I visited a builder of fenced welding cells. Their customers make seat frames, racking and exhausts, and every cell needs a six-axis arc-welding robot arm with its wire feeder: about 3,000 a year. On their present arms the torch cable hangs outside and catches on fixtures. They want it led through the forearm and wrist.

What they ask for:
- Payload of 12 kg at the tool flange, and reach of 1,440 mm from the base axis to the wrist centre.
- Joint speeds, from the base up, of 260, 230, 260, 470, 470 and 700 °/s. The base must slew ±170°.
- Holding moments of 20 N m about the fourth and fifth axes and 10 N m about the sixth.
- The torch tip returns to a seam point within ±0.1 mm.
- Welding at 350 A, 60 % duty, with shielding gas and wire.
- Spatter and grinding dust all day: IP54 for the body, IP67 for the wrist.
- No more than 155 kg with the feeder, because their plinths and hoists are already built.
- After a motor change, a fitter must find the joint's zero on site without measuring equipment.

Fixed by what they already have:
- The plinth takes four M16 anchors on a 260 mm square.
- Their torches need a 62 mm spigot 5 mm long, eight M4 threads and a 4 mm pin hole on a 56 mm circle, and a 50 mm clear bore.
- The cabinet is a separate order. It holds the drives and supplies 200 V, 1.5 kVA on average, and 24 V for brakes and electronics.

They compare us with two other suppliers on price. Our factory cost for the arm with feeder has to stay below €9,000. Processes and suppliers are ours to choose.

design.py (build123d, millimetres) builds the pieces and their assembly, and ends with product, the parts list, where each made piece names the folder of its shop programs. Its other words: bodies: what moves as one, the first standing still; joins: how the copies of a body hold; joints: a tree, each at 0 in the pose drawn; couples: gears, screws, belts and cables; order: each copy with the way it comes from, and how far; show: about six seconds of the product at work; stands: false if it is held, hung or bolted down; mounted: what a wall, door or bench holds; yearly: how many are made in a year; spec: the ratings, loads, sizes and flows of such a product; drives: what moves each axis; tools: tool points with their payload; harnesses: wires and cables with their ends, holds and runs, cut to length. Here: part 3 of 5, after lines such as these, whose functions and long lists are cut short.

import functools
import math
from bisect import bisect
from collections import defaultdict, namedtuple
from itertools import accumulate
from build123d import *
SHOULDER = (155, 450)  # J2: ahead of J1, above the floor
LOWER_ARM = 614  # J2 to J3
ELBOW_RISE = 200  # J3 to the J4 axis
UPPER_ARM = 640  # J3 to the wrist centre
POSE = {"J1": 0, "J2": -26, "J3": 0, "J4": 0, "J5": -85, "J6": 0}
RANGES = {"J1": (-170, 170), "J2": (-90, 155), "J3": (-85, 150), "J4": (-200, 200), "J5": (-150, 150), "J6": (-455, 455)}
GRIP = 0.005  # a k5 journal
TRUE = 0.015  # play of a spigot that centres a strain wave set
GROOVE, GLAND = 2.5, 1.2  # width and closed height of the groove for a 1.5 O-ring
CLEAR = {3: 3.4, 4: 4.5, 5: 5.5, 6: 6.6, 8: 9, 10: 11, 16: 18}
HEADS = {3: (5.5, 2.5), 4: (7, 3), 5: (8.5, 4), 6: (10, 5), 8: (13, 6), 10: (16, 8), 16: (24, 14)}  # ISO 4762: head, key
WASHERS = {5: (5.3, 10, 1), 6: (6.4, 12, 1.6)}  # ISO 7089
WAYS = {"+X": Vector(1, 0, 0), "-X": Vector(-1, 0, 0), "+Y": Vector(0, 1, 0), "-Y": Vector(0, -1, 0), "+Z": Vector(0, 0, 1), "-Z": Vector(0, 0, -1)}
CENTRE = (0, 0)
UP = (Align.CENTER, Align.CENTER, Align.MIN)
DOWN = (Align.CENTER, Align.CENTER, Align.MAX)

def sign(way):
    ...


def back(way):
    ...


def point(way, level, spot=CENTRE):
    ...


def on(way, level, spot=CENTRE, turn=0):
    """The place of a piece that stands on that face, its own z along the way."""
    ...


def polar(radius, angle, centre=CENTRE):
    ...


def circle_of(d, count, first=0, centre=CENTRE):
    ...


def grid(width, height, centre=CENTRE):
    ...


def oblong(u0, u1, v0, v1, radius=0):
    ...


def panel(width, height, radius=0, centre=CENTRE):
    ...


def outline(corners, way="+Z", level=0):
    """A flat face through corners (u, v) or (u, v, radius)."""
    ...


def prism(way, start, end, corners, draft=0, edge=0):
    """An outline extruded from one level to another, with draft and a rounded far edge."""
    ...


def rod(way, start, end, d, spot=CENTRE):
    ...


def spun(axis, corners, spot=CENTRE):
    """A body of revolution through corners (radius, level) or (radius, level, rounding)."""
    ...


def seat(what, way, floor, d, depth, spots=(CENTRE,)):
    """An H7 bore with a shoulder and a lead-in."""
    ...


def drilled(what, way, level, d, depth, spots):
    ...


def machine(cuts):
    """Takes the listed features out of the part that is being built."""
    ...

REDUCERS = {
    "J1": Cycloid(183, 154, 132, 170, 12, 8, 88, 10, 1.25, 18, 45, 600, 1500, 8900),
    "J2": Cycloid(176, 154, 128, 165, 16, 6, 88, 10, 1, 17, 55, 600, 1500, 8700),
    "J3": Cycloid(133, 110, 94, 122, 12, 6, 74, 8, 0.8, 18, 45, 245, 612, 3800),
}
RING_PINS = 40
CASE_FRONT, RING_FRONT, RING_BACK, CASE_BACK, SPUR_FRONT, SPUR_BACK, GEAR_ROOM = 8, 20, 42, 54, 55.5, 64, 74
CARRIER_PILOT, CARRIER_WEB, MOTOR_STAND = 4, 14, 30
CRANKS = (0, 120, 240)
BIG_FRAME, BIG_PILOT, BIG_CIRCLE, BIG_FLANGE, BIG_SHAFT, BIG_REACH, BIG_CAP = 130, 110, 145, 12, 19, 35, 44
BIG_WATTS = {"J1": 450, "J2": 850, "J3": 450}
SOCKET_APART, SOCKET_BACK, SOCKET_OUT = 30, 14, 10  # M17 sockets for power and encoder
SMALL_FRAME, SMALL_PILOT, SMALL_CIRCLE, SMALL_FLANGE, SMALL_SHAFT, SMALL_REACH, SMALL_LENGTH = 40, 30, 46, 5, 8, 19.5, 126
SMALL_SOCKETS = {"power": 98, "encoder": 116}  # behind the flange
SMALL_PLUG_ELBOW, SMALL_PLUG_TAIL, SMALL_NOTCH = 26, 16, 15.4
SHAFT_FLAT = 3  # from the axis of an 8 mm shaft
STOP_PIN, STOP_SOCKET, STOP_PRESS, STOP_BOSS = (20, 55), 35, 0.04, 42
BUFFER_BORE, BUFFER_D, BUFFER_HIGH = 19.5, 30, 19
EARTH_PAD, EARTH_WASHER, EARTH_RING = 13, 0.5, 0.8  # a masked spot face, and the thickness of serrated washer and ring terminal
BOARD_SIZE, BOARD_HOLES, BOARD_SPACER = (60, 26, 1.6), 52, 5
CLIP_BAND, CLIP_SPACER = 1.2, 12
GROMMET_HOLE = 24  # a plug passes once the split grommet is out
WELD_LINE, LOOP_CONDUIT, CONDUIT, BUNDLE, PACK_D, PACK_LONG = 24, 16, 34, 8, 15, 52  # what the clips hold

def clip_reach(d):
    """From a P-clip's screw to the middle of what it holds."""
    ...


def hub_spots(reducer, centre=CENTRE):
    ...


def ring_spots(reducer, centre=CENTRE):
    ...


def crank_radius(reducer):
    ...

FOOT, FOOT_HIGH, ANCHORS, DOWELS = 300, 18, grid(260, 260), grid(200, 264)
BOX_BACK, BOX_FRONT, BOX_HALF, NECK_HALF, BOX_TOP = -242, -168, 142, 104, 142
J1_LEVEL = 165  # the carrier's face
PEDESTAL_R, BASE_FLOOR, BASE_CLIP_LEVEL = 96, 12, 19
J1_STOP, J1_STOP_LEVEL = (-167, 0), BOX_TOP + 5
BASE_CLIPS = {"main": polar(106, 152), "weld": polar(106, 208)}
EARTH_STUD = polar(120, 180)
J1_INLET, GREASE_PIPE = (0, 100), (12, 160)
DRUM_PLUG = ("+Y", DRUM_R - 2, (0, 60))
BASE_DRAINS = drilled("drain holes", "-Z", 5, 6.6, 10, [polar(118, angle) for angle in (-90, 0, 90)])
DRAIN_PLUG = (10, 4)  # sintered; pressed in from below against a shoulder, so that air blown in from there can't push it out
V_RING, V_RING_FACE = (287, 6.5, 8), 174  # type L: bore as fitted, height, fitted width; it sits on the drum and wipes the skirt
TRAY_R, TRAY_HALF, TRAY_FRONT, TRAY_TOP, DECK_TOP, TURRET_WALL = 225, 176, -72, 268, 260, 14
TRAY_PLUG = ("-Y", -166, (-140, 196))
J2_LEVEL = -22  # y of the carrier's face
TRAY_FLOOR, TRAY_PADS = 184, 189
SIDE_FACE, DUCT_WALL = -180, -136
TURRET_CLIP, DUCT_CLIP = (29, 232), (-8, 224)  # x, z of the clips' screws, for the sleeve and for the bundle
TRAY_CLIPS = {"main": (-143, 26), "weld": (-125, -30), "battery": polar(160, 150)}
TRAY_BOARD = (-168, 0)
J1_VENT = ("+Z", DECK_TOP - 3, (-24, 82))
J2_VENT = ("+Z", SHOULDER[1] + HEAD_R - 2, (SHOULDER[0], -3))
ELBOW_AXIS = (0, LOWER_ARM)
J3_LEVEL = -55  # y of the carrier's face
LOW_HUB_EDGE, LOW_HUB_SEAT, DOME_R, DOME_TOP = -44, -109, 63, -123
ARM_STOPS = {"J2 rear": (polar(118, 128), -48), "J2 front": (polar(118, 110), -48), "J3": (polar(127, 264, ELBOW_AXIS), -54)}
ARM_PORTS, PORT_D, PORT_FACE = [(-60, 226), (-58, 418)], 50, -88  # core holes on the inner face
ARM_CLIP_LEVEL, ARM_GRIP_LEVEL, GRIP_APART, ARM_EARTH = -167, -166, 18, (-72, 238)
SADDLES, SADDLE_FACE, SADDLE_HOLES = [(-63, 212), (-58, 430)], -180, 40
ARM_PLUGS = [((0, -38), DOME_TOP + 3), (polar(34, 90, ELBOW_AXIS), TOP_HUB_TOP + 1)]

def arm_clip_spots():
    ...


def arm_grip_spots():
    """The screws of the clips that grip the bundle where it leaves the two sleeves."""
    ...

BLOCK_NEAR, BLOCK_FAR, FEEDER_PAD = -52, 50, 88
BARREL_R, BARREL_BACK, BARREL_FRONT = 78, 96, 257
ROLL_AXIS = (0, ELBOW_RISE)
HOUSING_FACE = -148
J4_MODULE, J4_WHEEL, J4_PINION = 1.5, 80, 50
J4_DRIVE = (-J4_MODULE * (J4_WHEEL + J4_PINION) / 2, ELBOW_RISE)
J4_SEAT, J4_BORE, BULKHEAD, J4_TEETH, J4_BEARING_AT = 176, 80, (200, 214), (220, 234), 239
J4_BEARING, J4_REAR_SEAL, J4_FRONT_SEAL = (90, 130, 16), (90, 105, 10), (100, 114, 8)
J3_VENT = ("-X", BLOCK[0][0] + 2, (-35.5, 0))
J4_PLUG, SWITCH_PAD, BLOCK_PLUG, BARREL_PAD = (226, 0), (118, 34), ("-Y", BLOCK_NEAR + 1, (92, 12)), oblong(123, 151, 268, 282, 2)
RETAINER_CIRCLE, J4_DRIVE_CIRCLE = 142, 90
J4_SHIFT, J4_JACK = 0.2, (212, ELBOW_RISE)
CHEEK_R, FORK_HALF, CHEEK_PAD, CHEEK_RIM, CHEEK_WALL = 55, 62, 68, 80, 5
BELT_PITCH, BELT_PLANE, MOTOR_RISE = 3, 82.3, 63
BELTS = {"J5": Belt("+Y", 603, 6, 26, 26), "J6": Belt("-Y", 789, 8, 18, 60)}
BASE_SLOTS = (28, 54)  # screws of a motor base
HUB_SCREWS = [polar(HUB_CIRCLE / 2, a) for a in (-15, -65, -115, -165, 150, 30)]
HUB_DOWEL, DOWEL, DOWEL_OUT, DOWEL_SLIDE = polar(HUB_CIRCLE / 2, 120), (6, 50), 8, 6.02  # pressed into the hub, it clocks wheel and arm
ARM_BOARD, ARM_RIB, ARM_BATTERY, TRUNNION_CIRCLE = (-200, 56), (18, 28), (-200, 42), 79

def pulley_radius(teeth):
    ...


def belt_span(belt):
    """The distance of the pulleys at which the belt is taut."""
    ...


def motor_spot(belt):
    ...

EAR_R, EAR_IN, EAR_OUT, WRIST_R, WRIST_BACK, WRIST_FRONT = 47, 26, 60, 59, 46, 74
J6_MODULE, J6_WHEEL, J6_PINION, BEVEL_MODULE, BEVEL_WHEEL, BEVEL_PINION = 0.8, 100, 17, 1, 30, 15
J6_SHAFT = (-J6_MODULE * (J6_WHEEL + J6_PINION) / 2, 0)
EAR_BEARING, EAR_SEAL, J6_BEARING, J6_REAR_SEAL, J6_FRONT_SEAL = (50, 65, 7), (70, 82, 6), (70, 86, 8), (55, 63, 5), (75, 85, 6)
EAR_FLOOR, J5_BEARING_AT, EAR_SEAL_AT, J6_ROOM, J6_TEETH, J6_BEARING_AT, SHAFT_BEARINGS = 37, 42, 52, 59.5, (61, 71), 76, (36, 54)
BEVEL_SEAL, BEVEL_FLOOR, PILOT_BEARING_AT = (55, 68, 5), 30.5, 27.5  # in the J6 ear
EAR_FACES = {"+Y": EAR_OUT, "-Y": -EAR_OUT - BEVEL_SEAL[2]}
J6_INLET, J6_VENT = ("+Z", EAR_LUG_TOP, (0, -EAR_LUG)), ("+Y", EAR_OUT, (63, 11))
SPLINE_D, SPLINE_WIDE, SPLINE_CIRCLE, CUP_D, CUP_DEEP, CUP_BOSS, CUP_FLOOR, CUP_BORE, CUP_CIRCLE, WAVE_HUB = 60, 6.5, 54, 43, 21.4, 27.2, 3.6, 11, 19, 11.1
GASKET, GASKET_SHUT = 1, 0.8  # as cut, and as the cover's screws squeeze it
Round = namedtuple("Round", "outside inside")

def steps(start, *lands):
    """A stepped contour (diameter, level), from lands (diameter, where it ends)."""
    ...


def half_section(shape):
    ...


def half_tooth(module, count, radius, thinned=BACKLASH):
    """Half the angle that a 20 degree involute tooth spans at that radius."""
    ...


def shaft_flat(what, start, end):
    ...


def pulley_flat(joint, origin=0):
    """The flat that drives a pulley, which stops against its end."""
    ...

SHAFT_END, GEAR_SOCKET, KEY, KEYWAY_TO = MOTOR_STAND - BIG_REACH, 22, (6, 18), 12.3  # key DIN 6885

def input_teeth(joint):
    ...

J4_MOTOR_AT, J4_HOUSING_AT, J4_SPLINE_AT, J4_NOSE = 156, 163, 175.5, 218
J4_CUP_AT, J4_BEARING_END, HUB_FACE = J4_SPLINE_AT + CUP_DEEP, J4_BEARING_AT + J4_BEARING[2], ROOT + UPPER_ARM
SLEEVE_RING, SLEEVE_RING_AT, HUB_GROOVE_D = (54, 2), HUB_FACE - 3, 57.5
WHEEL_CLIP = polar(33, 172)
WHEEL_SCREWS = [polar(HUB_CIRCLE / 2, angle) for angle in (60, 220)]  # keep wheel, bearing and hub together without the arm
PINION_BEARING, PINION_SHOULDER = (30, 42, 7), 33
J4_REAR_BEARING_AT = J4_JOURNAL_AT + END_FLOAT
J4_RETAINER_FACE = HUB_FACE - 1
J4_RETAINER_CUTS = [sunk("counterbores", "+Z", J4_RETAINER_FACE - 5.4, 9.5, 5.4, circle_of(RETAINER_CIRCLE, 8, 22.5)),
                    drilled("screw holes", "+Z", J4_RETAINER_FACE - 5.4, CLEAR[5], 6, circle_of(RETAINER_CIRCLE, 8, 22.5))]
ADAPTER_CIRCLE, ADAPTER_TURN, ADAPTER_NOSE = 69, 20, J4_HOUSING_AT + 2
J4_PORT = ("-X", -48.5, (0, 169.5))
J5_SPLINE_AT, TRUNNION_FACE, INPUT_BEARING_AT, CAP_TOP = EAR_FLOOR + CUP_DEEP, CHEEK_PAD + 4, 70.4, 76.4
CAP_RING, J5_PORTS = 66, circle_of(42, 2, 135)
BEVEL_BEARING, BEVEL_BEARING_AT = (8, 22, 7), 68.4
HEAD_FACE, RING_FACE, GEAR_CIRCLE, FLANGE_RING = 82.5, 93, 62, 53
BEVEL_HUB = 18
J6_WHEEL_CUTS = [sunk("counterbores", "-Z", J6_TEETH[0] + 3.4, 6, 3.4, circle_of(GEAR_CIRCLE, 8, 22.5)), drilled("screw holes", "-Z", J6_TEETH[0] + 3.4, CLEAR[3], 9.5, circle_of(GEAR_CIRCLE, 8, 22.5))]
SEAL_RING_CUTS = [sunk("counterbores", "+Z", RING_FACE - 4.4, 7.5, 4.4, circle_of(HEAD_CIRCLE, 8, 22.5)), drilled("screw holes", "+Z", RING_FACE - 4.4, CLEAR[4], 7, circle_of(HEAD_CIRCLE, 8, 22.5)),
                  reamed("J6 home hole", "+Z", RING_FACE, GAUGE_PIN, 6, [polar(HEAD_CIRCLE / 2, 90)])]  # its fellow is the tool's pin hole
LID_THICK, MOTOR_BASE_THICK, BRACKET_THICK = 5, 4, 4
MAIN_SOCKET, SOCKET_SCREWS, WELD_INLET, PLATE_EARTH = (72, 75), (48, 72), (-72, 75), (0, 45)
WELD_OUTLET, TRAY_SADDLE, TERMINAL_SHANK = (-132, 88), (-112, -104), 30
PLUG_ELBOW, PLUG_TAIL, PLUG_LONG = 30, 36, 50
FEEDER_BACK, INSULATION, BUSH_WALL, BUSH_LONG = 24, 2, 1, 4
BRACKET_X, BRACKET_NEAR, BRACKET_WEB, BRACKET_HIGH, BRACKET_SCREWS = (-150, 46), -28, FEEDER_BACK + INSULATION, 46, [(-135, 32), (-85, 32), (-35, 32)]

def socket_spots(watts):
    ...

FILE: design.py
def make_big_rotor():
    with BuildPart() as rotor:
        revolve(half_section(Round(steps(-BIG_REACH, (BIG_SHAFT - 0.02, 14.1), (69, 79.9)), None)), Axis.Z)
        add(rod("+Z", -BIG_REACH, 12 - BIG_REACH, 5), mode=Mode.SUBTRACT)
        with Locations((9, 0, 2 - MOTOR_STAND)):
            Box(KEY[0], KEY[0], KEY[1], align=UP, mode=Mode.SUBTRACT)
    return rotor.part


def make_key():
    with BuildPart() as key:
        Box(KEY[0], KEY[0], KEY[1], align=UP)
    return key.part


def make_small_motor(sealed):
    """sealed: with M12 sockets, for the motor that stands in the open."""
    with BuildPart() as motor:
        extrude(outline(panel(SMALL_FRAME, SMALL_FRAME, 3)), SMALL_LENGTH)
        with Locations((0, 0, SMALL_FLANGE)), GridLocations(SMALL_FRAME, SMALL_FRAME, 2, 2):
            Box(SMALL_NOTCH, SMALL_NOTCH, SMALL_LENGTH, align=UP, mode=Mode.SUBTRACT)
        Cylinder((SMALL_PILOT - TRUE) / 2, 2.5, align=DOWN)
        add(spun("Z", [(0, -3), (4.05, -3), (4.05, 8), (10, 8), (10, 68), (0, 68)]), mode=Mode.SUBTRACT)
        revolve(outline(oblong(16.2, 18.3, 0, 1.2), "-Y"), Axis.Z, mode=Mode.SUBTRACT)  # O-ring groove
        with PolarLocations(SMALL_CIRCLE / 2, 4, 45):
            Hole(CLEAR[4] / 2)
        if sealed:
            add([rod("+X", 10, SMALL_FRAME / 2 + 8, 12, (0, z)) for z in SMALL_SOCKETS.values()])
        else:
            with Locations(*[(SMALL_FRAME / 2, 0, z) for z in SMALL_SOCKETS.values()]):
                Box(12.4, 10.4, 7.4, mode=Mode.SUBTRACT)
    return motor.part


def make_small_rotor():
    with BuildPart() as rotor:
        revolve(half_section(Round(steps(-SMALL_REACH, (SMALL_SHAFT - 0.02, 8.1), (19.4, 67.9)), None)), Axis.Z)
        machine([shaft_flat("flat", -SMALL_REACH - 1, -6)])
    return rotor.part


def make_circular_spline():
    with BuildPart() as ring:
        revolve(half_section(Round(steps(0, (SPLINE_D - 0.02, SPLINE_WIDE)), steps(0, (CUP_D + 0.3, SPLINE_WIDE)))), Axis.Z)
        with PolarLocations(SPLINE_CIRCLE / 2, 12):
            Hole(1.75)
    return ring.part


def make_flexspline():
    r, b, low = CUP_D / 2, CUP_BOSS / 2, -CUP_DEEP
    with BuildPart() as cup:
        add(spun("Z", [(CUP_BORE / 2, low), (b, low), (b, low + 1), (r, low + 1, 2), (r, SPLINE_WIDE), (r - 0.8, SPLINE_WIDE), (r - 0.8, low + 1.8, 1.2),
                       (b, low + 1.8), (b, low + CUP_FLOOR), (CUP_BORE / 2, low + CUP_FLOOR)]))
        with PolarLocations(CUP_CIRCLE / 2, 6):
            Hole(CLEAR[5] / 2)
    return cup.part


WAVE_SCREW, WAVE_COLLAR = (SPLINE_WIDE + WAVE_HUB) / 2, INPUT_BEARING_AT - J5_SPLINE_AT - 0.3


def make_wave_generator():
    """On J5, the collar on its hub stops against the input bearing's inner ring, with 0.3 of end float."""
    # The cam floats on its hub through an Oldham disc and centres itself in the cup; the three are drawn as one
    with BuildPart() as cam:
        revolve(half_section(Round(steps(0, (CUP_D - 2, SPLINE_WIDE - 0.3), (18.8, WAVE_HUB), (10, WAVE_COLLAR)), steps(0, (SMALL_SHAFT, WAVE_COLLAR)))), Axis.Z)
        revolve(outline(oblong(16.5, 18.9, 3.2, 7), "-Y"), Axis.Z, mode=Mode.SUBTRACT)  # between the races of its thin bearing
        revolve(outline(oblong(9.4, 10.4, 3.2, 7), "-Y"), Axis.Z, mode=Mode.SUBTRACT)  # round the Oldham disc
        add(rod("+X", 0, 10, 3, (0, WAVE_SCREW)), mode=Mode.SUBTRACT)
    return cam.part


def flatted_bore():
    """The D bore of a hub, for an 8 mm shaft with a flat."""
    return rod("+Z", -30, 30, SMALL_SHAFT) - prism("+Z", -30, 30, oblong(SHAFT_FLAT + 0.02, 9, -9, 9))


def make_pulley(teeth, width, driven=False):
    """HTD 3M, with a set screw that is sunk between the teeth. A driven one has no outer flange, so the belt slips on."""
    r = pulley_radius(teeth) - 0.38
    with BuildPart() as pulley:
        with BuildSketch():
            Circle(r)
            with PolarLocations(r - 0.25, teeth):
                Circle(1.05, mode=Mode.SUBTRACT)
        extrude(amount=width / 2 + 0.3, both=True)
        with Locations(*[(0, 0, side * (width / 2 + 0.8)) for side in ((-1,) if driven else (-1, 1))]):
            Cylinder(r + 2, 1)
        add(flatted_bore(), mode=Mode.SUBTRACT)
        add(rod("+X", 0, r + 1, 3), mode=Mode.SUBTRACT)
    return pulley.part


def belt_lay(joint):
    """Seen from its cover: the belt's direction, the slant of its runs, how far along it the first tooth lies, and the turn of the motor pulley."""
    belt = BELTS[joint]
    (x, z), big, small = motor_spot(belt), pulley_radius(belt.large), pulley_radius(belt.small)
    heading, slant = math.atan2(-sign(belt.way) * z, x), math.asin((big - small) / belt_span(belt))
    first = big * (math.pi / 2 - slant + heading - math.radians(POSE["J5"] if joint == "J6" else 0))
    return math.degrees(heading), slant, first, math.degrees(heading + math.pi / 2 - slant - (first - belt_span(belt) * math.cos(slant)) / small)


def make_belt(joint):
    belt, (_, slant, first, _) = BELTS[joint], belt_lay(joint)
    span, tangent = belt_span(belt), 90 - math.degrees(slant)

    def loop(out):
        big, small = pulley_radius(belt.large) + out, pulley_radius(belt.small) + out
        a, b, c, d = polar(big, tangent), polar(small, tangent, (span, 0)), polar(small, -tangent, (span, 0)), polar(big, -tangent)
        return Wire([Edge.make_line(a, b), Edge.make_three_point_arc(b, (span + small, 0), c), Edge.make_line(c, d), Edge.make_three_point_arc(d, (-big, 0), a)])

    line, inside = loop(0), []
    for k in range(belt.length // BELT_PITCH):
        for along, deep in ((-0.95, 0.36), (-0.8, 1), (-0.3, 1.5), (0.3, 1.5), (0.8, 1), (0.95, 0.36)):
            t = (first + k * BELT_PITCH + along) / belt.length % 1
            inside.append(line @ t + (line % t).cross(Vector(0, 0, deep)))
    with BuildPart() as band:
        extrude(Face(loop(0.8), [Wire.make_polygon(inside)]), belt.width, dir=(0, 0, 1))
    return band.part


def bevel_crown(count, mate):
    """A straight bevel gear's toothed crown, 5 wide, with its apex at the origin. A tooth points along -x."""
    cone, reach = math.atan2(count, mate), BEVEL_MODULE * math.hypot(count, mate) / 2
    virtual, toe = count / math.cos(cone), 1 - 5 / reach

    def heel(high):
        return reach * math.sin(cone) + high * math.cos(cone), reach * math.cos(cone) - high * math.sin(cone)

    flank = [(heel(h * BEVEL_MODULE), half_tooth(BEVEL_MODULE, virtual, BEVEL_MODULE * (virtual / 2 + h)) / math.cos(cone)) for h in (-1.5, -0.5, 0, 0.5, 0.9)]
    rim = [Vector(*polar(r, 180 + side * half), z) for side in (1, -1) for (r, z), half in flank[::side]]
    slope = Plane((-heel(0)[0], 0, heel(0)[1]), z_dir=(-math.sin(cone), 0, math.cos(cone)))
    rim = [p * (slope.origin.dot(slope.z_dir) / p.dot(slope.z_dir)) for p in rim]
    tooth = Solid.make_loft([Wire.make_polygon([p * f for p in rim]) for f in (toe, 0.99)], ruled=True)
    (r, z), (rb, zb) = heel(-1.25 * BEVEL_MODULE), heel(-2.5 * BEVEL_MODULE)
    toe -= 0.02
    return spun("Z", [(0, z * toe), (r * toe, z * toe), (r, z), (rb, zb), (0, zb)]) + [tooth.rotate(Axis.Z, 360 * k / count) for k in range(count)]


BEVEL_SCREW = BEVEL_HUB - 3.7


def make_bevel_wheel():
    with BuildPart() as wheel:
        add(bevel_crown(BEVEL_WHEEL, BEVEL_PINION))
        add(rod("+Z", 9, BEVEL_HUB, 16))
        add(flatted_bore(), mode=Mode.SUBTRACT)
        add(rod("+X", 0, 9, 3, (0, BEVEL_SCREW)), mode=Mode.SUBTRACT)
    return wheel.part


def make_bevel_pinion():
    apex = -J6_SHAFT[0]
    shaft = steps(PILOT_BEARING_AT - apex, (4.99, PILOT_BEARING_AT + 6 - apex), (7, 15.6), (11, BEVEL_BEARING_AT - apex),
                  (SMALL_SHAFT + GRIP, CAP_TOP - apex), (SMALL_SHAFT - 0.02, BELT_PLANE + 5 - apex))
    with BuildPart() as pinion:
        add(bevel_crown(BEVEL_PINION, BEVEL_WHEEL))
        revolve(half_section(Round(shaft, None)), Axis.Z)
        machine([pulley_flat("J6", apex)])
    return pinion.part


BEARINGS = {"685": (5, 11, 5), "688": (8, 16, 5), "6800": (10, 19, 5), "608": BEVEL_BEARING, "6806": PINION_BEARING, "6810": EAR_BEARING, "J4": J4_BEARING, "J6": J6_BEARING}
STOCK_BEARINGS = ("608", "688", "6800")


def make_bearing_ring(kind, outer):
    """One ring of a bearing; the balls or rollers of the large ones are a ridge on the inner ring."""
    bore, d, wide = BEARINGS[kind]
    split = (bore + (0.32 if kind in STOCK_BEARINGS else 0.42) * (d - bore)) / 2 + 0.22 * outer
    ridge = [] if kind in STOCK_BEARINGS else [(split, 0.3 * wide), (split + 0.1 * (d - bore), wide / 2), (split, 0.7 * wide)]
    edge = (d if outer else bore) / 2
    with BuildPart() as ring:
        add(spun("Z", [(edge, 0), (split, 0), *ridge, (split, wide), (edge, wide)]))
    return ring.part


def make_seal(size):
    """The lip is 0.4 smaller than its shaft, the rim 0.2 larger than its seat."""
    r, big, wide = size[0] / 2 - 0.2, size[1] / 2 + 0.1, size[2]
    h = big - r
    with BuildPart() as seal:
        add(spun("Z", [(r + a * h, b * wide) for a, b in ((1, 0), (1, 1), (0.74, 1), (0.74, 0.28), (0.34, 0.28), (0.4, 0.92), (0.22, 0.92), (0, 0.74), (0, 0.68), (0.2, 0))]))
    return seal.part


def make_o_ring(bore, cord):
    with BuildPart() as ring:
        Torus((bore + cord) / 2, cord / 2)
    return ring.part


def make_screw(size, length):
    head, key = HEADS[size]
    with BuildPart() as screw:
        revolve(half_section(Round(steps(-length, (size, 1)), None)), Axis.Z)
        Cylinder(head / 2, size, align=UP)
        chamfer(screw.edges().sort_by(Axis.Z)[-1], size / 10)
        with BuildSketch(Plane.XY.offset(size)):
            RegularPolygon(key / 2, 6, major_radius=False)
        extrude(amount=-0.55 * size, mode=Mode.SUBTRACT)
    return screw.part


def make_set_screw(size, length, key):
    with BuildPart() as screw:
        revolve(half_section(Round(steps(-length, (size, 0)), None)), Axis.Z)
        with BuildSketch():
            RegularPolygon(key / 2, 6, major_radius=False)
        extrude(amount=-length / 2, mode=Mode.SUBTRACT)
    return screw.part


def make_dowel(d, length):
    """ISO 8734, m6."""
    with BuildPart() as dowel:
        revolve(half_section(Round(steps(0, (d + 0.01, length)), None)), Axis.Z)
    return dowel.part


def make_ring(bore, d, high):
    """A washer or spacer."""
    with BuildPart() as ring:
        Cylinder(d / 2, high, align=UP)
        Hole(bore / 2)
    return ring.part


def make_drain_plug():
    d, long = DRAIN_PLUG
    with BuildPart() as plug:
        Cylinder(d / 2 + 0.015, long, align=UP)
    return plug.part


def make_buffer():
    with BuildPart() as buffer:
        Cylinder(BUFFER_D / 2, BUFFER_HIGH, align=UP)
        fillet(buffer.edges().sort_by(Axis.Z)[-1], 2)
        Hole(BUFFER_BORE / 2)
    return buffer.part


def make_v_ring():
    """Drawn as stretched on to the drum from its free bore of 247, with its lip 0.2 into the face that it wipes, which lies at z = 0."""
    r, (_, high, wide) = V_RING[0] / 2 - 0.1, V_RING
    with BuildPart() as ring:
        add(spun("Z", [(r, -wide), (r + high - 1, -wide), (r + high - 1, -4.5), (r + 2, -3.6), (r + high, -0.6), (r + high - 0.6, 0.2), (r, -2.8)]))
    return ring.part


def make_grease_pipe():
    d, long = GREASE_PIPE
    with BuildPart() as pipe:
        revolve(half_section(Round(steps(-10, (10, 0), (d, long)), steps(-10, (5, long - 8), (6, long)))), Axis.Z)
        with Locations((0, 0, long)), GridLocations(d + 1, 0, 2, 1):  # spanner flats
            Box(3, d, 6, align=DOWN, mode=Mode.SUBTRACT)
    return pipe.part


def make_insulating_bush(size):
    with BuildPart() as bush:
        Cylinder(size / 2 + BUSH_WALL, BUSH_LONG, align=DOWN)
        Cylinder(size + 1, INSULATION, align=UP)
        Hole(size / 2 + 0.1)
    return bush.part


def make_port_cap():
    with BuildPart() as cap:
        add(spun("Z", [(0, 0), (PORT_D / 2 - 2, 0), (PORT_D / 2 - 2, -7), (PORT_D / 2 + 0.2, -7, 1), (PORT_D / 2 + 0.2, 0), (28, 0), (28, 1.6, 1), (0, 1.6)]))
    return cap.part

def make_grommet(sheet):
    r = GROMMET_HOLE / 2
    with BuildPart() as grommet:
        add(spun("Z", [(5.5, -2, 0.8), (r + 1.5, -2, 0.8), (r + 1.5, 0), (r, 0), (r, sheet), (r + 1.5, sheet), (r + 1.5, sheet + 2, 0.8), (5.5, sheet + 2, 0.8)]))
    return grommet.part


def make_clip(d):
    """A P-clip, with its screw at the origin and its loop toward -x."""
    with BuildPart() as clip:
        with BuildSketch(Plane.XZ):
            with Locations((4.5, 0)):
                Rectangle(clip_reach(d) + 4.5, 2 * CLIP_BAND, align=(Align.MAX, Align.MIN))
            with Locations((-clip_reach(d), d / 2 + CLIP_BAND)):
                Circle(d / 2 + CLIP_BAND - 0.1)
                Circle(d / 2, mode=Mode.SUBTRACT)
        extrude(amount=5, both=True)
        Hole(CLEAR[4] / 2)
    return clip.part


def make_saddle():
    r = WELD_LINE / 2
    with BuildPart() as saddle:
        with BuildSketch(Plane.XZ):
            Rectangle(SADDLE_HOLES + 12, 2, align=(Align.CENTER, Align.MIN))
            add(outline([(-r - 2, 0), (r + 2, 0), (r + 2, 2 * r + 2, r + 1.9), (-r - 2, 2 * r + 2, r + 1.9)]))
            add(outline([(-r, 0), (r, 0), (r, 2 * r, r - 0.1), (-r, 2 * r, r - 0.1)]), mode=Mode.SUBTRACT)
        extrude(amount=11, both=True)
        with GridLocations(SADDLE_HOLES, 0, 2, 1):
            Hole(CLEAR[5] / 2)
    return saddle.part


def make_battery():
    with BuildPart() as pack:
        Cylinder(PACK_D / 2, PACK_LONG)
        fillet(pack.edges().filter_by(GeomType.CIRCLE), 1.5)
    return pack.part


def make_motor_plug(angled):
    """M17, with its coupling nut on z = 0; the angled one lets its cable out along x."""
    with BuildPart() as plug:
        if angled:
            revolve(half_section(Round(steps(0, (21, 15), (19, PLUG_ELBOW + 11)), None)), Axis.Z)
            add(rod("+X", 0, PLUG_TAIL, 17, (0, PLUG_ELBOW)))
        else:
            revolve(half_section(Round(steps(0, (21, 15), (19, PLUG_LONG - 10), (13, PLUG_LONG)), None)), Axis.Z)
        Cylinder(8.5, SOCKET_OUT - 2, align=UP, mode=Mode.SUBTRACT)
    return plug.part


def make_small_plug():
    """M12, angled."""
    with BuildPart() as plug:
        revolve(half_section(Round(steps(0, (15, 12), (14, SMALL_PLUG_ELBOW + 9)), None)), Axis.Z)
        add(rod("+X", 0, SMALL_PLUG_TAIL, 12, (0, SMALL_PLUG_ELBOW)))
        Cylinder(6, 7, align=UP, mode=Mode.SUBTRACT)
    return plug.part


SOCKET_DEEP = 10
MODULES = {"large": ("Mini-Fit 2x11", -9, 0, 10.2, 48), "small": ("Micro-Fit 2x9", 9, -10, 7.4, 28.4), "bus": ("Micro-Fit 2x3", 9, 18, 7.4, 10.4)}
WELD_PORTS = {"current": ("screw", -7, 0), "gas": ("fitting", 7, 7), "control": ("Micro-Fit 2x2", 7, -6)}


def make_main_socket():
    with BuildPart() as socket:
        extrude(outline(panel(58, 82, 5)), 4)
        extrude(outline(panel(44, 62, 6)), 28)
        extrude(outline(panel(38, 56, 3), "+Z", 14), 14, mode=Mode.SUBTRACT)
        extrude(outline(panel(37, 59, 4)), -SOCKET_DEEP)
        extrude([outline(panel(wide, long, 0, (u, v)), "+Z", -SOCKET_DEEP) for _, u, v, wide, long in MODULES.values()], 9.5, mode=Mode.SUBTRACT)
        add([rod("+X", -26, 26, 5, (y, 9)) for y in (-18, 18)])  # locking pegs
        with GridLocations(*SOCKET_SCREWS, 2, 2):
            Hole(CLEAR[4] / 2)
    return socket.part


def make_weld_terminal(angled):
    """Carries welding current, shielding gas and the feeder's four control lines through a panel."""
    with BuildPart() as terminal:
        extrude(outline(panel(SADDLE_HOLES + 22, 38, 8)), 3)
        Cylinder(TERMINAL_SHANK / 2, 8, align=DOWN)
        if angled:
            extrude(outline([(-18, 0), (18, 0), (18, 38, 17), (-18, 38, 17)], "+Y", -18), 36)
        else:
            Cylinder(18, 24, align=UP)
            add([rod("+Z", 8, 24, d, spot) for d, spot in ((13, (-7, 0)), (6, (8, 7)), (8, (8, -6)))], mode=Mode.SUBTRACT)
        with GridLocations(SADDLE_HOLES + 10, 0, 2, 1):
            Hole(CLEAR[5] / 2)
    return terminal.part


# The wire feeder, in the elbow's coordinates: the wire runs along the J4 axis
FEEDER_FACE, FEEDER_NOSE, FEEDER_CLIP, FEEDER_POST, TORCH_ENDS = 8, -12, (-78, 146), -40, (22, 500)
FEED_ROLLS, FEED_MOTOR = grid(48, 36, (-88, ELBOW_RISE)), (-70, 180)
FEED_MOTOR_SCREWS, OUTLET_SCREWS = [polar(33, a, FEED_MOTOR) for a in (0, 225, 300)], circle_of(18, 2, 90, (-21, ELBOW_RISE))
KNOB_AT, VALVE_PORT = (-150, 0), (16, 122)


def make_feeder_frame():
    with BuildPart() as frame:
        plate = [(-178, 106, 4), (FEEDER_NOSE, 106, 6), (FEEDER_NOSE, 232, 8), (-160, 232, 8), (-160, 140, 8), (-178, 140, 4)]
        extrude(outline(plate, "+Y", FEEDER_FACE), FEEDER_BACK - FEEDER_FACE)
        add([spun("Y", [(0, FEEDER_FACE), (17, FEEDER_FACE), (17, -6), (8, -6), (8, -13, 2), (0, -13)], spot) for spot in FEED_ROLLS])
        extrude(outline([(-158, 228, 3), (-140, 228), (-136, 237), (-40, 237), (-36, 222, 4), (-20, 222, 4), (-20, 247, 8), (-158, 247, 4)], "+Y", -8), 26)  # pressure arm
        extrude(outline(oblong(-160, -136, 184, 216, 3), "+Y", -10), 20)  # inlet guide
        add(rod("+Z", 216, 268, 8, KNOB_AT))
        add(rod("-Y", FEEDER_FACE, FEEDER_POST, 14, FEEDER_CLIP))
        add(rod("+Y", FEEDER_POST, FEEDER_POST + 9, 4, FEEDER_CLIP), mode=Mode.SUBTRACT)
        add([rod("-Y", FEEDER_BACK, FEEDER_BACK - 14, 6, (x, z + FEEDER_PAD)) for x, z in BRACKET_SCREWS], mode=Mode.SUBTRACT)
        machine([drilled("motor screws", "-Y", FEEDER_FACE, CLEAR[5], 16, FEED_MOTOR_SCREWS), drilled("outlet screws", "-Y", FEEDER_FACE, 5, 12, OUTLET_SCREWS),
                 drilled("wire inlet", "-X", -160, 12, 10, [ROLL_AXIS]), drilled("gas port", "-X", -178, 10, 10, [VALVE_PORT])])
    return frame.part


def make_feeder_motor():
    with BuildPart() as motor:
        add(spun("Y", [(0, FEEDER_BACK), (40, FEEDER_BACK), (40, 62, 4), (32, 62), (32, 150, 8), (0, 150)], FEED_MOTOR))
        machine([drilled("screws", "-Y", FEEDER_BACK, 5, 12, FEED_MOTOR_SCREWS)])
    return motor.part


def make_feeder_knob():
    with BuildPart() as knob:
        add(spun("Z", [(0, 272), (4, 272), (4, 256), (7, 256), (9, 288, 3), (0, 288)], KNOB_AT))
    return knob.part


def make_feeder_inlet():
    with BuildPart() as inlet:
        add(spun("X", [(2, -152), (6, -152), (6, -160), (10, -160), (10, -176, 2), (2, -176)], ROLL_AXIS))
    return inlet.part


def make_feeder_valve():
    with BuildPart() as valve:
        add(prism("+Y", -12, FEEDER_BACK, oblong(-208, -178, 106, 138, 6), edge=3))
        add([rod("+Z", 138, 152, 10, (-195, 4)), rod("+X", -178, -170, 10, VALVE_PORT)])
    return valve.part


def make_feeder_outlet():
    with BuildPart() as outlet:
        add(prism("+X", FEEDER_NOSE + INSULATION, TORCH_ENDS[0], panel(32, 32, 4, ROLL_AXIS)))
        add(prism("-X", FEEDER_NOSE + INSULATION, FEEDER_NOSE - 18, oblong(-FEEDER_FACE, FEEDER_FACE - INSULATION, ELBOW_RISE - 16, ELBOW_RISE + 16)))
        machine([drilled("torch cable", "+X", TORCH_ENDS[0], 16, 16, [ROLL_AXIS]), drilled("screws", "-Y", -FEEDER_FACE, 5.2 + 2 * BUSH_WALL, 16, OUTLET_SCREWS)])
    return outlet.part


def make_feeder_insulator():
    """The angle between outlet and frame."""
    x, y, t = FEEDER_NOSE, FEEDER_FACE, INSULATION
    with BuildPart() as angle:
        extrude(outline([(x - 20, y - t), (x + t, y - t), (x + t, y + 11), (x, y + 11), (x, y), (x - 20, y)], "+Z", ELBOW_RISE), 19, both=True)
        machine([drilled("screws", "+Y", y, CLEAR[5], t, OUTLET_SCREWS)])
    return angle.part


def make_torch_cable():
    start, end = TORCH_ENDS
    with BuildPart() as cable:
        revolve(half_section(Round(steps(start - 12, (16, start), (36, start + 36), (26, end - 24)), steps(start - 12, (4, end - 24)))), Axis.Z)
    return cable.part


def make_torch_coupling():
    end = TORCH_ENDS[1]
    with BuildPart() as coupling:
        revolve(half_section(Round(steps(end - 24, (27, end - 8), (18, end)), steps(end - 24, (4, end)))), Axis.Z)
    return coupling.part


# ---------------------------------------------------------------- where each copy goes, and in which order
PLACES, BODIES, JOINS, JOINTS, COUPLES, HOLDS, EARTHS = defaultdict(list), defaultdict(list), [], [], [], {}, {}


class Link:
    """A link in its pose. Its methods take the link's own coordinates."""

    def __init__(self, name, frame):
        self.name, self.frame = name, frame

    def at(self, *place):
        return [round(v, 4) for v in (self.frame * Pos(*place)).position]

    def way(self, way):
        return [round(v, 6) for v in (self.frame * Pos(WAYS[way] if isinstance(way, str) else Vector(way).normalized())).position - self.frame.position]

    def put(self, piece, *places, body=None):
        """Places copies of a piece, and gives their names."""
        names = [f"{piece}-{len(PLACES[piece]) + k + 1}" for k in range(len(places))]
        PLACES[piece] += [self.frame * place for place in places]
        BODIES[body or self.name] += names
        return names

    def step(self, names, way, travel=60):
        return {"put": names, "from": self.way(way), "travel": travel}

    def fit(self, piece, place, way, travel=60, body=None, into=None):
        """The step that brings one copy in from that side; into: the copy that it is pressed into."""
        names = self.put(piece, place, body=body)
        if into:
            JOINS.append([names[0], into, "press"])
        return self.step(names, way, travel)

    def group(self, name, way, travel, *steps):
        return [{"group": name, "steps": list(steps)}, self.step(["@" + name], way, travel)]

    def screws(self, size, length, way, level, spots, body=None, kind="Screw", travel=0):
        return self.step(self.put(f"{kind} M{size}x{length}", *[on(way, level, spot) for spot in spots], body=body), way, travel or length + 4)

    def set_screw(self, place, level, body, travel=30, length=3):
        """A set screw that bears on the flat of the shaft at that place."""
        seat = place * on("+X", SHAFT_FLAT + length, (0, level))
        return self.fit(f"Set screw M3x{length}", seat, tuple(seat.z_axis.direction), travel, body)

    def bearing(self, kind, place, way, housing, inner, travel=50, outer=None):
        names = self.put(f"Bearing {kind} outer ring", place, body=outer) + self.put(f"Bearing {kind} inner ring", place, body=inner)
        if housing:
            JOINS.append([names[0], housing, "press"])
        return self.step(names, way, travel)

    def clip(self, hold, d, way, level, spot, toward, length=8, travel=10):
        """A P-clip and its screw; its loop lies toward that side."""
        place = Location(Plane(point(way, level, spot), x_dir=-Vector(toward), z_dir=WAYS[way]))
        step = self.fit(f"Clip {d}", place, way, travel)
        HOLDS[hold] = {"by": step["put"][0], "at": self.at((place * Pos(-clip_reach(d), 0, d / 2 + CLIP_BAND)).position), "along": self.way(tuple(place.y_axis.direction))}
        return [step, self.screws(4, length, way, level + sign(way) * 2 * CLIP_BAND, [spot])]

    def raised_clip(self, hold, way, level, spot, toward, travel=10):
        """A P-clip on a spacer, which grips a bare bundle."""
        return [self.fit("Clip spacer", on(way, level, spot), way, travel + CLIP_SPACER), *self.clip(hold, BUNDLE, way, level + sign(way) * CLIP_SPACER, spot, toward, 20, travel)]

    def stop(self, way, level, spot, casting):
        pin = self.fit("Stop pin", on(way, level - sign(way) * STOP_SOCKET, spot), way, into=casting)
        return [pin, self.fit("Buffer", on(way, level, spot), way, into=pin["put"][0])]

    def earth(self, name, way, level, spot, out):
        """An earth point: a serrated washer on bare metal, the harness's ring terminal, and a screw without locker."""
        washer, ring = self.fit("Serrated washer M4", on(way, level, spot), way), level + sign(way) * EARTH_WASHER
        screw = self.screws(4, 6, way, ring + sign(way) * EARTH_RING, [spot], kind="Earth screw")
        EARTHS[name] = {"on": screw["put"][0], "by": "ring M4", "at": self.at(point(way, ring, spot)), "out": self.way(out), "row": self.way(way)}
        return [washer, screw]

    def insulated_screws(self, size, length, way, level, spots):
        under = level + sign(way) * INSULATION
        return [self.step(self.put(f"Insulating bush M{size}", *[on(way, level, spot) for spot in spots]), way, 20),
                self.step(self.put(f"Washer M{size}", *[on(way, under, spot) for spot in spots]), way, 20),
                self.screws(size, length, way, under + sign(way) * WASHERS[size][2], spots)]

    def saddle(self, hold, way, level, spot, length=10):
        place = on(way, level, spot)
        step = self.fit("Saddle", place, way, 30)
        HOLDS[hold] = {"by": step["put"][0], "at": self.at((place * Pos(0, 0, WELD_LINE / 2)).position), "along": self.way(tuple(place.y_axis.direction))}
        return [step, self.screws(5, length, way, level + sign(way) * 2, circle_of(SADDLE_HOLES, 2, 0, spot))]

    def battery(self, way, level, spot, toward):
        place = Location(Plane(point(way, level, spot), x_dir=-Vector(toward), z_dir=WAYS[way])) * on("+Y", 0, (-clip_reach(PACK_D), PACK_D / 2 + CLIP_BAND))
        clip, screw = self.clip(f"{self.name} pack", PACK_D, way, level, spot, toward)
        pack = self.fit("Battery", place, tuple(place.z_axis.direction))
        JOINS.append([pack["put"][0], clip["put"][0], "clamp"])
        return [*self.group(f"{self.name} pack", way, 90, clip, pack), screw]

    def board(self, way, level, spot, turn):
        holes, top = circle_of(BOARD_HOLES, 2, turn, spot), level + sign(way) * BOARD_SPACER
        return [self.step(self.put("Board spacer", *[on(way, level, hole) for hole in holes]), way, 20), self.fit("Encoder board", on(way, top, spot, turn), way, 100),
                self.screws(3, 12, way, top + sign(way) * BOARD_SIZE[2], holes)]

    def grommet(self, sheet, place, way, plate):
        step = self.fit(f"Grommet {sheet:g}", place, way, 15)
        JOINS.append([step["put"][0], plate, "snap"])
        return step

    def hinge(self, name, way, place, moves=None):
        joint = {"name": name, "type": "hinge", "on": self.name, "moves": moves or name, "at": self.at(place), "axis": self.way(way)}
        JOINTS.append(joint | ({"range": [end - POSE[name] for end in RANGES[name]]} if name in RANGES else {}))


def couple(follows, drive, ratio, follower, driver, **more):
    COUPLES.append({"follows": follows, "drive": drive, **({"ratio": ratio} if ratio else {}), "between": [follower, driver], **more})


HERE = Location()
base = Link("base", HERE)
turret = Link("turret", Rot(0, 0, POSE["J1"]))
lower = Link("lower arm", turret.frame * Pos(SHOULDER[0], 0, SHOULDER[1]) * Rot(0, POSE["J2"], 0))
elbow = Link("elbow", lower.frame * Pos(0, 0, LOWER_ARM) * Rot(0, -POSE["J3"], 0))
upper = Link("upper arm", elbow.frame * Pos(UPPER_ARM, 0, ELBOW_RISE) * Rot(POSE["J4"], 0, 0))
roll = Link("upper arm", upper.frame * Pos(-UPPER_ARM, 0, 0))  # the upper arm, with the elbow's levels along J4
wrist = Link("wrist", upper.frame * Rot(0, -POSE["J5"], 0))
tool = Link("flange", wrist.frame * Rot(POSE["J6"], 0, 0))
base.hinge("J1", "+Z", (0, 0, J1_LEVEL - 31), turret.name)
turret.hinge("J2", "+Y", point("+Y", J2_LEVEL - 31, SHOULDER), lower.name)
lower.hinge("J3", "-Y", point("+Y", J3_LEVEL - 31, ELBOW_AXIS), elbow.name)
elbow.hinge("J4", "+X", point("+X", J4_BEARING_AT + 8, ROLL_AXIS), upper.name)
upper.hinge("J5", "-Y", (0, 0, 0), wrist.name)
wrist.hinge("J6", "+X", (J6_BEARING_AT + 4, 0, 0), tool.name)
MOTORS, PLUGS, PLUG_STEPS = {}, {}, {}


def reducer_steps(joint, link, case_link, way, level, centre, side):
    """A cycloidal reducer whose carrier belongs to link; it comes in from that side."""
    r, place, case_turns = REDUCERS[joint], on(way, level, centre), joint == "J2"
    parts = link.put(f"{joint} reducer case", place * Rot(0, 0, case_turns * POSE[joint]), body=case_link.name) + link.put(f"{joint} reducer carrier", place)
    for k, angle in enumerate(CRANKS):
        name = f"{joint} crank {k + 1}"
        crank = place * Pos(*polar(crank_radius(r), angle)) * Rot(0, 0, angle + 180 + (180 + angle * r.pinion) / r.wheel)
        parts += link.put(f"{joint} reducer crank", crank, body=name)
        link.hinge(name, way, (crank * Pos(0, 0, -31)).position)
        couple(name, joint, -RING_PINS if joint == "J1" else RING_PINS, parts[-1], parts[0 if case_turns else 1], unit=True)
    return link.group(f"{joint} reducer", side, 100, {"put": parts}, link.fit(f"{joint} case O-ring", place * Pos(0, 0, -48), back(way), 30, case_link.name),
                      link.fit(f"{joint} carrier O-ring", place * Pos(0, 0, -0.8), way, 30))


def big_motor_steps(joint, link, way, level, centre, turn, cable):
    """The carrier's screws, then the motor with its input gear and plugs. cable: the way that angled plugs point."""
    r, watts, rotor, s = REDUCERS[joint], BIG_WATTS[joint], f"{joint} rotor", sign(way)
    gear, place = on(way, level, centre), on(way, level + s * MOTOR_STAND, centre, turn)
    MOTORS[joint] = link.put(f"Motor {watts} W", place) + link.put(f"Rotor {watts} W", gear * Pos(0, 0, MOTOR_STAND), body=rotor)
    link.hinge(rotor, way, place.position)
    couple(rotor, f"{joint} crank 1", -r.wheel / r.pinion, f"{joint} input gear-1", f"{joint} reducer crank-1")
    plugs = []
    for use, (y, z) in zip(SMALL_SOCKETS, socket_spots(watts)):
        mouth = place * on("-X", -BIG_FRAME / 2 - 1, (y, z))
        out = mouth.z_axis.direction
        plug = Location(Plane(mouth.position, x_dir=cable, z_dir=out)) if cable else mouth
        plugs += link.put("Angled plug" if cable else "Straight plug", plug)
        tail = plug * (Pos(PLUG_TAIL, 0, PLUG_ELBOW) if cable else Pos(0, 0, PLUG_LONG))
        PLUGS[f"{joint} {use}"] = {"on": MOTORS[joint][0], "drawn": plugs[-1], "by": "M17 6", "at": link.at(tail.position), "out": link.way(cable or tuple(out)),
                                   "keyed": f"{use} coding"}
    PLUG_STEPS[joint] = {"put": plugs, "path": [[10 * v for v in link.way(tuple(out))], [80 * v for v in link.way(way)]]}
    return [
        link.screws(r.hub_screw, 30, way, level + s * CARRIER_WEB, hub_spots(r, centre), travel=140),
        *link.group(f"{joint} motor", way, 200,
                    {"put": MOTORS[joint]},
                    link.fit("Motor O-ring", place * Pos(0, 0, 0.8), back(way)),
                    link.fit("Key", gear * Pos(9, 0, 2), "+X", 20, rotor),
                    link.fit(f"{joint} input gear", gear, back(way), body=rotor),
                    link.screws(5, 70, back(way), level + s * input_teeth(joint).start, [centre], rotor)),
        link.screws(8, 25, way, level + s * (MOTOR_STAND + BIG_FLANGE), circle_of(BIG_CIRCLE, 4, 45, centre)),
    ]


def small_motor_steps(joint, link, way, level, centre, turn, shaft):
    """A wrist motor whose body lies that way from its flange. shaft: the turn of the shaft's flat."""
    place, rotor, kind = on(way, level, centre, turn), f"{joint} rotor", "150 W" if joint in BELTS else "150 W sealed"
    MOTORS[joint] = link.put(f"Motor {kind}", place) + link.put(f"Rotor {kind}", on(way, level, centre, shaft), body=rotor)
    link.hinge(rotor, back(way), place.position)
    for use, z in SMALL_SOCKETS.items():
        PLUGS[f"{joint} {use}"] = {"on": MOTORS[joint][0], "by": "Micro-Fit 2x3", "at": link.at((place * Pos(SMALL_FRAME / 2, 0, z)).position),
                                   "out": link.way(tuple(place.x_axis.direction)), "row": link.way(tuple(place.y_axis.direction)), "keyed": f"{use} coding"}
    return [link.fit("Wrist motor O-ring", place * Pos(0, 0, 0.6), way), link.step(MOTORS[joint], way),
            link.screws(4, 10, way, level + sign(way) * SMALL_FLANGE, circle_of(SMALL_CIRCLE, 4, 45, centre))]


BOX_PLATE, TRAY_LID, ELBOW_LID = BOX_BACK - GASKET_SHUT - LID_THICK, TRAY_TOP + GASKET_SHUT + LID_THICK, HOUSING_FACE - GASKET_SHUT
ANCHOR_BOLTS = base.step(base.put("Anchor bolt", *[on("+Z", FOOT_HIGH + 2, spot) for spot in ANCHORS]), "+Z")
ORDER = [
    {"put": base.put("Base", HERE)},
    *[base.fit("Drain plug", on("+Z", 5, spot), "-Z", into="Base-1") for spot in BASE_DRAINS.spots],  # before the base stands on its plinth
    base.step(base.put("Anchor washer", *[on("+Z", FOOT_HIGH - 1, spot) for spot in ANCHORS]), "+Z"),
    ANCHOR_BOLTS,
    *base.stop("+Z", J1_STOP_LEVEL, J1_STOP, "Base-1"),
    base.fit("Grease pipe", on("-X", -PEDESTAL_R, J1_INLET), "-X", 170),
    base.fit("Wrist grease plug", on("-X", -PEDESTAL_R - GREASE_PIPE[1], J1_INLET), "-X"),
    base.fit("Grease plug", on(*DRUM_PLUG), "+Y"),
    # J1
    *reducer_steps("J1", turret, base, "+Z", J1_LEVEL, CENTRE, "+Z"),
    base.screws(8, 35, "+Z", J1_LEVEL - RING_FRONT, ring_spots(REDUCERS["J1"])),
    base.fit("V-ring", on("+Z", V_RING_FACE), "+Z", into="Base-1"),
    # Both rolling loops are laid and clipped in the open base; the turret is lowered over their tails
    *base.clip("base", LOOP_CONDUIT, "+Z", BASE_CLIP_LEVEL, BASE_CLIPS["main"], (*BASE_CLIPS["main"], 0)),
    *base.clip("weld base", WELD_LINE, "+Z", BASE_CLIP_LEVEL, BASE_CLIPS["weld"], (*BASE_CLIPS["weld"], 0)),
    *base.earth("base earth", "+Z", BASE_CLIP_LEVEL, EARTH_STUD, "-X"),
    turret.fit("Turret", HERE, "+Z"),
    *[turret.fit("Grease plug", on(*port), port[0]) for port in (J1_VENT, J2_VENT, TRAY_PLUG)],
    *big_motor_steps("J1", turret, "+Z", J1_LEVEL, CENTRE, 0, (0, 0, -1)),
    *turret.clip("tray", LOOP_CONDUIT, "+Z", TRAY_PADS, TRAY_CLIPS["main"], (1, 0, 0)),
    *turret.clip("weld tray", WELD_LINE, "+Z", TRAY_PADS, TRAY_CLIPS["weld"], (1, 0, 0)),
    *turret.clip("duct", CONDUIT, "-Y", DUCT_WALL, TURRET_CLIP, (-1, 0, 1.6)),
    *turret.raised_clip("duct grip", "-Y", DUCT_WALL, DUCT_CLIP, (-1, 0, 1.6)),
    *turret.board("+Z", TRAY_PADS, TRAY_BOARD, 90),
    *turret.battery("+Z", TRAY_PADS, TRAY_CLIPS["battery"], (*TRAY_CLIPS["battery"], 0)),
    # J2
    *reducer_steps("J2", turret, lower, "+Y", J2_LEVEL, SHOULDER, "-Y"),
    *big_motor_steps("J2", turret, "+Y", J2_LEVEL, SHOULDER, 0, (0, 1, -1)),
    *lower.group("lower arm", "-Y", 80,
                 {"put": lower.put("Lower arm", HERE)},
                 *[step for spot, level in ARM_STOPS.values() for step in lower.stop("+Y", level, spot, "Lower arm-1")],
                 *lower.earth("arm earth", "+Y", ARM_CLIP_LEVEL, ARM_EARTH, "+Z"),
                 *lower.raised_clip("low grip", "+Y", ARM_GRIP_LEVEL, arm_grip_spots()[0], (-1, 0, 0)),
                 *lower.raised_clip("high grip", "+Y", ARM_GRIP_LEVEL, arm_grip_spots()[1], (-1, 0, 0)),
                 lower.step(lower.put("Grease plug", *[on("-Y", level, spot) for spot, level in ARM_PLUGS]), "-Y"),
                 *lower.clip("arm low", CONDUIT, "+Y", ARM_CLIP_LEVEL, arm_clip_spots()[0], (-1, 0, 0), travel=120),
                 *lower.clip("arm high", CONDUIT, "+Y", ARM_CLIP_LEVEL, arm_clip_spots()[1], (-1, 0, 0), travel=120)),
    lower.screws(6, 60, "-Y", LOW_HUB_SEAT, ring_spots(REDUCERS["J2"])),
    # J3
    *reducer_steps("J3", elbow, lower, "+Y", J3_LEVEL, CENTRE, "+Y"),
    lower.screws(6, 35, "+Y", J3_LEVEL - RING_FRONT, ring_spots(REDUCERS["J3"], ELBOW_AXIS)),
    elbow.fit("Elbow casing", HERE, "+Y"),
    *[elbow.fit("Grease plug", on(*port), port[0]) for port in (J3_VENT, BLOCK_PLUG)],
    *big_motor_steps("J3", elbow, "+Y", J3_LEVEL, CENTRE, 180, None),
]

# J4
J4_MESH = 180 / J4_PINION
J4_AXIS, J4_SET = on("+X", 0, J4_DRIVE), on("-X", J4_SPLINE_AT, J4_DRIVE)
elbow.hinge("J4 pinion", "+X", point("+X", J4_NOSE - 10, J4_DRIVE))
ORDER += [
    elbow.fit("J4 rear seal", on("+X", BULKHEAD[1] - J4_REAR_SEAL[2], ROLL_AXIS), "+X", into="Elbow casing-1"),
    *roll.group("J4 output", "+X", 90,
                {"put": roll.put("J4 hub", on("+X", 0))},
                roll.fit("Sleeve O-ring", on("+X", SLEEVE_RING_AT), "+X"),
                roll.fit("Hub dowel", on("-X", HUB_FACE + DOWEL_OUT, HUB_DOWEL), "+X", into="J4 hub-1"),
                *elbow.group("J4 retainer", "-X", 60,
                             {"put": elbow.put("J4 retainer", on("+X", 0, ROLL_AXIS))},
                             elbow.fit("J4 front seal", on("-X", J4_RETAINER_FACE - 0.5, ROLL_AXIS), "+X", into="J4 retainer-1")),
                elbow.bearing("J4", on("+X", J4_BEARING_AT, ROLL_AXIS), "-X", None, upper.name),
                roll.fit("J4 wheel", on("+X", 0), "-X"),
                roll.screws(5, 35, "+X", HUB_FACE - 5.4, WHEEL_SCREWS),
                *roll.raised_clip("wheel", "-X", BULKHEAD[0], WHEEL_CLIP, (0, *WHEEL_CLIP))),
    elbow.screws(5, 16, "+X", J4_RETAINER_CUTS[0].level, circle_of(RETAINER_CIRCLE, 8, 22.5, ROLL_AXIS)),
    elbow.fit("Grease plug", on("+Z", ELBOW_RISE + BARREL_R - 2, J4_PLUG), "+Z"),
    *elbow.group("J4 drive", "-X", 160,
                 {"put": elbow.put("J4 housing", J4_AXIS)},
                 *elbow.group("J4 pinion", "+X", 60,
                              {"put": elbow.put("J4 pinion", J4_AXIS * Rot(0, 0, J4_MESH), body="J4 pinion")},
                              elbow.bearing("6806", on("-X", J4_NOSE, J4_DRIVE), "-X", None, "J4 pinion")),
                 # The pinion's face and the housing's flange stand on the anvil; a flat sleeve presses both rings of the rear bearing at once
                 elbow.bearing("6806", on("+X", J4_REAR_BEARING_AT, J4_DRIVE), "-X", "J4 housing-1", "J4 pinion"),
                 elbow.fit("J4 end plate", on("+X", J4_CUP_AT, J4_DRIVE, J4_MESH), "-X", body="J4 pinion"),
                 elbow.fit("J4 flexspline", J4_SET * Rot(0, 0, -J4_MESH), "-X", body="J4 pinion"),
                 elbow.screws(5, 14, "-X", J4_CUP_AT - CUP_FLOOR, circle_of(CUP_CIRCLE, 6, J4_MESH, J4_DRIVE), "J4 pinion"),
                 elbow.fit("J4 circular spline", J4_SET, "-X"),
                 elbow.screws(3, 12, "-X", J4_SPLINE_AT - SPLINE_WIDE, circle_of(SPLINE_CIRCLE, 12, 0, J4_DRIVE)),
                 *elbow.group("J4 motor", "-X", 40,
                              {"put": elbow.put("J4 adapter", J4_AXIS)},
                              *small_motor_steps("J4", elbow, "-X", J4_MOTOR_AT, J4_DRIVE, -90, 0),
                              elbow.fit("J4 wave generator", J4_SET, "+X", body="J4 rotor"),
                              elbow.set_screw(J4_SET, WAVE_SCREW, "J4 rotor", 40, 5)),
                 elbow.screws(4, 12, "-X", J4_MOTOR_AT, circle_of(ADAPTER_CIRCLE, 4, ADAPTER_TURN, J4_DRIVE)),
                 elbow.fit("Wrist grease plug", J4_AXIS * on(*J4_PORT), "-Y")),
    elbow.fit("Set screw M6x10", on("-Y", J4_DRIVE[0] - J4_BORE / 2 + J4_SHIFT - 10, J4_JACK), "-Y"),
    elbow.screws(5, 25, "-X", J4_HOUSING_AT, circle_of(J4_DRIVE_CIRCLE, 4, 45, J4_DRIVE)),
]
for (use, z), turn in zip(SMALL_SOCKETS.items(), (0, 50)):
    mouth = on("+Z", ELBOW_RISE + SMALL_FRAME / 2 + 1, (J4_MOTOR_AT - z, J4_DRIVE[0]), turn)
    PLUG_STEPS[use] = elbow.fit("Small plug", mouth, "+Z", 12)
    PLUGS[f"J4 {use}"] = {"on": MOTORS["J4"][0], "drawn": PLUG_STEPS[use]["put"][0], "by": "M12 6", "out": elbow.way(tuple(mouth.x_axis.direction)), "keyed": f"{use} coding",
                          "at": elbow.at((mouth * Pos(SMALL_PLUG_TAIL, 0, SMALL_PLUG_ELBOW)).position)}
J4_RATIO, J5_RATIO = 50, 80
couple("J4 pinion", "J4", -J4_WHEEL / J4_PINION, "J4 pinion-1", "J4 wheel-1")
couple("J4 rotor", "J4 pinion", -J4_RATIO, "J4 wave generator-1", "J4 flexspline-1", unit=True)

# Wrist and upper arm, built on the bench
J5_SIDE, J5_SET, J6_AXIS = on("+Y", 0, turn=-45), on("+Y", J5_SPLINE_AT), on("+X", 0, J6_SHAFT, 180)
upper.hinge("J5 input", "+Y", (0, J5_SPLINE_AT, 0))
wrist.hinge("J6 pinion", "+X", point("+X", SHAFT_BEARINGS[1] - 6, J6_SHAFT))
wrist.hinge("J6 input", "-Y", (0, -INPUT_BEARING_AT, 0))
couple("J5 input", "J5", J5_RATIO, "J5 wave generator-1", "J5 flexspline-1", unit=True)
couple("J6 pinion", "J6", -J6_WHEEL / J6_PINION, "J6 pinion-1", "J6 wheel-1")
couple("J6 input", "J6 pinion", -BEVEL_WHEEL / BEVEL_PINION, "Bevel pinion-1", "Bevel wheel-1")


def belt_steps(joint):
    """A wrist motor on its base, both pulleys and the belt."""
    belt, (heading, _, _, turn) = BELTS[joint], belt_lay(joint)
    way, s, spot, rotor, shaft = belt.way, sign(belt.way), motor_spot(belt), f"{joint} rotor", f"{joint} input"
    small, large = on(way, s * BELT_PLANE, spot, turn), on(way, s * BELT_PLANE, turn=POSE["J5"] if joint == "J6" else 0)
    driver, driven = upper.fit(f"{joint} motor pulley", small, way, body=rotor), upper.fit(f"{joint} driven pulley", large, way, body=shaft)
    couple(rotor, shaft, None, driver["put"][0], driven["put"][0], belt=f"{joint} belt-1")
    return [
        driven,
        upper.set_screw(large, 0, shaft),
        *upper.group(f"{joint} motor", way, 160,
                     {"put": upper.put("Motor base", on(way, s * CHEEK_PAD, spot))},
                     *small_motor_steps(joint, upper, back(way), s * CHEEK_PAD, spot, 0, -turn),
                     driver,
                     upper.set_screw(small, 0, rotor)),
        upper.screws(4, 12, way, s * (CHEEK_PAD + MOTOR_BASE_THICK), grid(*BASE_SLOTS, spot)),
        # The endless belt is slipped over both pulleys and tightened in the motor base's slots
        {"put": upper.put(f"{joint} belt", on(way, s * (BELT_PLANE - belt.width / 2), turn=heading)), "in_place": "wound"},
    ]


ORDER += [
    *upper.group(
        "upper arm", "+X", 40,
        {"put": upper.put("Upper arm", HERE)},
        *upper.group(
            "wrist", "+X", 130,
            {"put": wrist.put("Wrist body", HERE)},
            wrist.fit("Wrist grease plug", on(*J6_VENT), "+Y"),
            wrist.fit("Wrist grease plug", on(*J6_INLET) * Pos(0, 0, -1), "+Z"),
            wrist.bearing("685", on("-Y", -PILOT_BEARING_AT), "-Y", "Wrist body-1", "J6 input"),
            wrist.fit("Thrust sleeve", on("+X", BEVEL_HUB, J6_SHAFT), "+X", 70, "J6 pinion"),
            wrist.fit("Bevel wheel", J6_AXIS, "-Y", body="J6 pinion"),
            # Both bearings are pressed on to the pinion by their inner rings; a tube over its teeth then presses the set in by the outer rings and the spacer
            *wrist.group(
                "J6 pinion", "+X", 80,
                {"put": wrist.put("J6 pinion", J6_AXIS, body="J6 pinion")},
                wrist.bearing("6800", on("+X", SHAFT_BEARINGS[1], J6_SHAFT), "-X", "Wrist body-1", "J6 pinion", 60),
                wrist.fit("J6 spacer", J6_AXIS, "-X"),
                wrist.bearing("6800", on("+X", SHAFT_BEARINGS[0], J6_SHAFT), "-X", "Wrist body-1", "J6 pinion")),
            wrist.set_screw(J6_AXIS, BEVEL_SCREW, "J6 pinion"),
            wrist.fit("J6 rear seal", on("+X", J6_ROOM - J6_REAR_SEAL[2]), "+X", into="Wrist body-1"),
            *wrist.group(
                "wrist head", "+X", 40,
                {"put": wrist.put("Wrist head", on("+X", 0))},
                wrist.bearing("J6", on("+X", J6_BEARING_AT), "+X", None, tool.name),
                wrist.fit("Seal ring", on("+X", 0), "+X"),
                wrist.fit("J6 front seal", on("-X", RING_FACE - 0.5), "+X", into="Seal ring-1"),
                tool.fit("Flange", on("+X", 0), "+X"),
                tool.fit("Flange O-ring", on("+X", J6_BEARING_AT - 3 + GLAND / 2), "-X"),
                tool.fit("J6 wheel", on("+X", 0), "-X"),
                tool.screws(3, 16, "-X", J6_WHEEL_CUTS[0].level, J6_WHEEL_CUTS[0].spots)),
            wrist.screws(4, 25, "+X", SEAL_RING_CUTS[0].level, SEAL_RING_CUTS[0].spots),
            wrist.bearing("685", on("+Y", EAR_FLOOR - 2.5), "+Y", "Wrist body-1", "J5 input"),
            wrist.bearing("6810", on("+Y", J5_BEARING_AT), "+Y", "Wrist body-1", upper.name),
            wrist.bearing("6810", on("+Y", -EAR_OUT), "-Y", "Wrist body-1", upper.name),
            wrist.fit("J5 seal", on("-Y", EAR_SEAL_AT + EAR_SEAL[2]), "+Y", into="Wrist body-1"),
            wrist.fit("Bevel room seal", on("+Y", EAR_FACES["-Y"]), "-Y", into="Wrist body-1")),
        upper.fit("J5 trunnion", J5_SIDE, "+Y"),
        wrist.fit("J5 flexspline", J5_SET, "+Y"),
        wrist.screws(5, 14, "+Y", EAR_FLOOR + CUP_FLOOR, circle_of(CUP_CIRCLE, 6)),

        upper.fit("J5 circular spline", J5_SET * Rot(0, 0, -45), "+Y"),
        upper.screws(3, 12, "+Y", J5_SPLINE_AT + SPLINE_WIDE, circle_of(SPLINE_CIRCLE, 12, 45)),
        *upper.group("J5 input", "+Y", 60,
                     {"put": upper.put("J5 shaft", on("+Y", 0), body="J5 input")},
                     upper.fit("J5 wave generator", J5_SET, "+Y", body="J5 input"),
                     upper.set_screw(J5_SET, WAVE_SCREW, "J5 input", length=5)),
        upper.fit("Cap O-ring", on("+Y", TRUNNION_FACE - GLAND / 2), "+Y"),
        *upper.group("J5 cap", "+Y", 40,
                     {"put": upper.put("J5 cap", J5_SIDE)},
                     upper.bearing("688", on("+Y", INPUT_BEARING_AT), "-Y", "J5 cap-1", "J5 input"),
                     upper.step(upper.put("Wrist grease plug", *[J5_SIDE * on("+Z", CAP_TOP, spot) for spot in J5_PORTS]), "+Y")),
        upper.screws(4, 14, "+Y", CAP_TOP, circle_of(TRUNNION_CIRCLE, 6, 45)),
        *upper.group("J6 trunnion", "-Y", 70,
                     {"put": upper.put("J6 trunnion", on("-Y", 0, turn=45))},
                     upper.bearing("608", on("-Y", -BEVEL_BEARING_AT), "+Y", "J6 trunnion-1", "J6 input"),
                     wrist.fit("Bevel pinion", on("-Y", J6_SHAFT[0]), "+Y", body="J6 input")),
        upper.screws(4, 10, "-Y", -CAP_TOP, circle_of(TRUNNION_CIRCLE, 6, 45)),
        *upper.board("-Y", ARM_RIB[0], ARM_BOARD, 0),
        *upper.battery("+Y", ARM_RIB[1], ARM_BATTERY, (0, 0, 1)),
        *belt_steps("J5"),
        *belt_steps("J6")),
    roll.screws(6, 80, "-X", BULKHEAD[0], HUB_SCREWS),
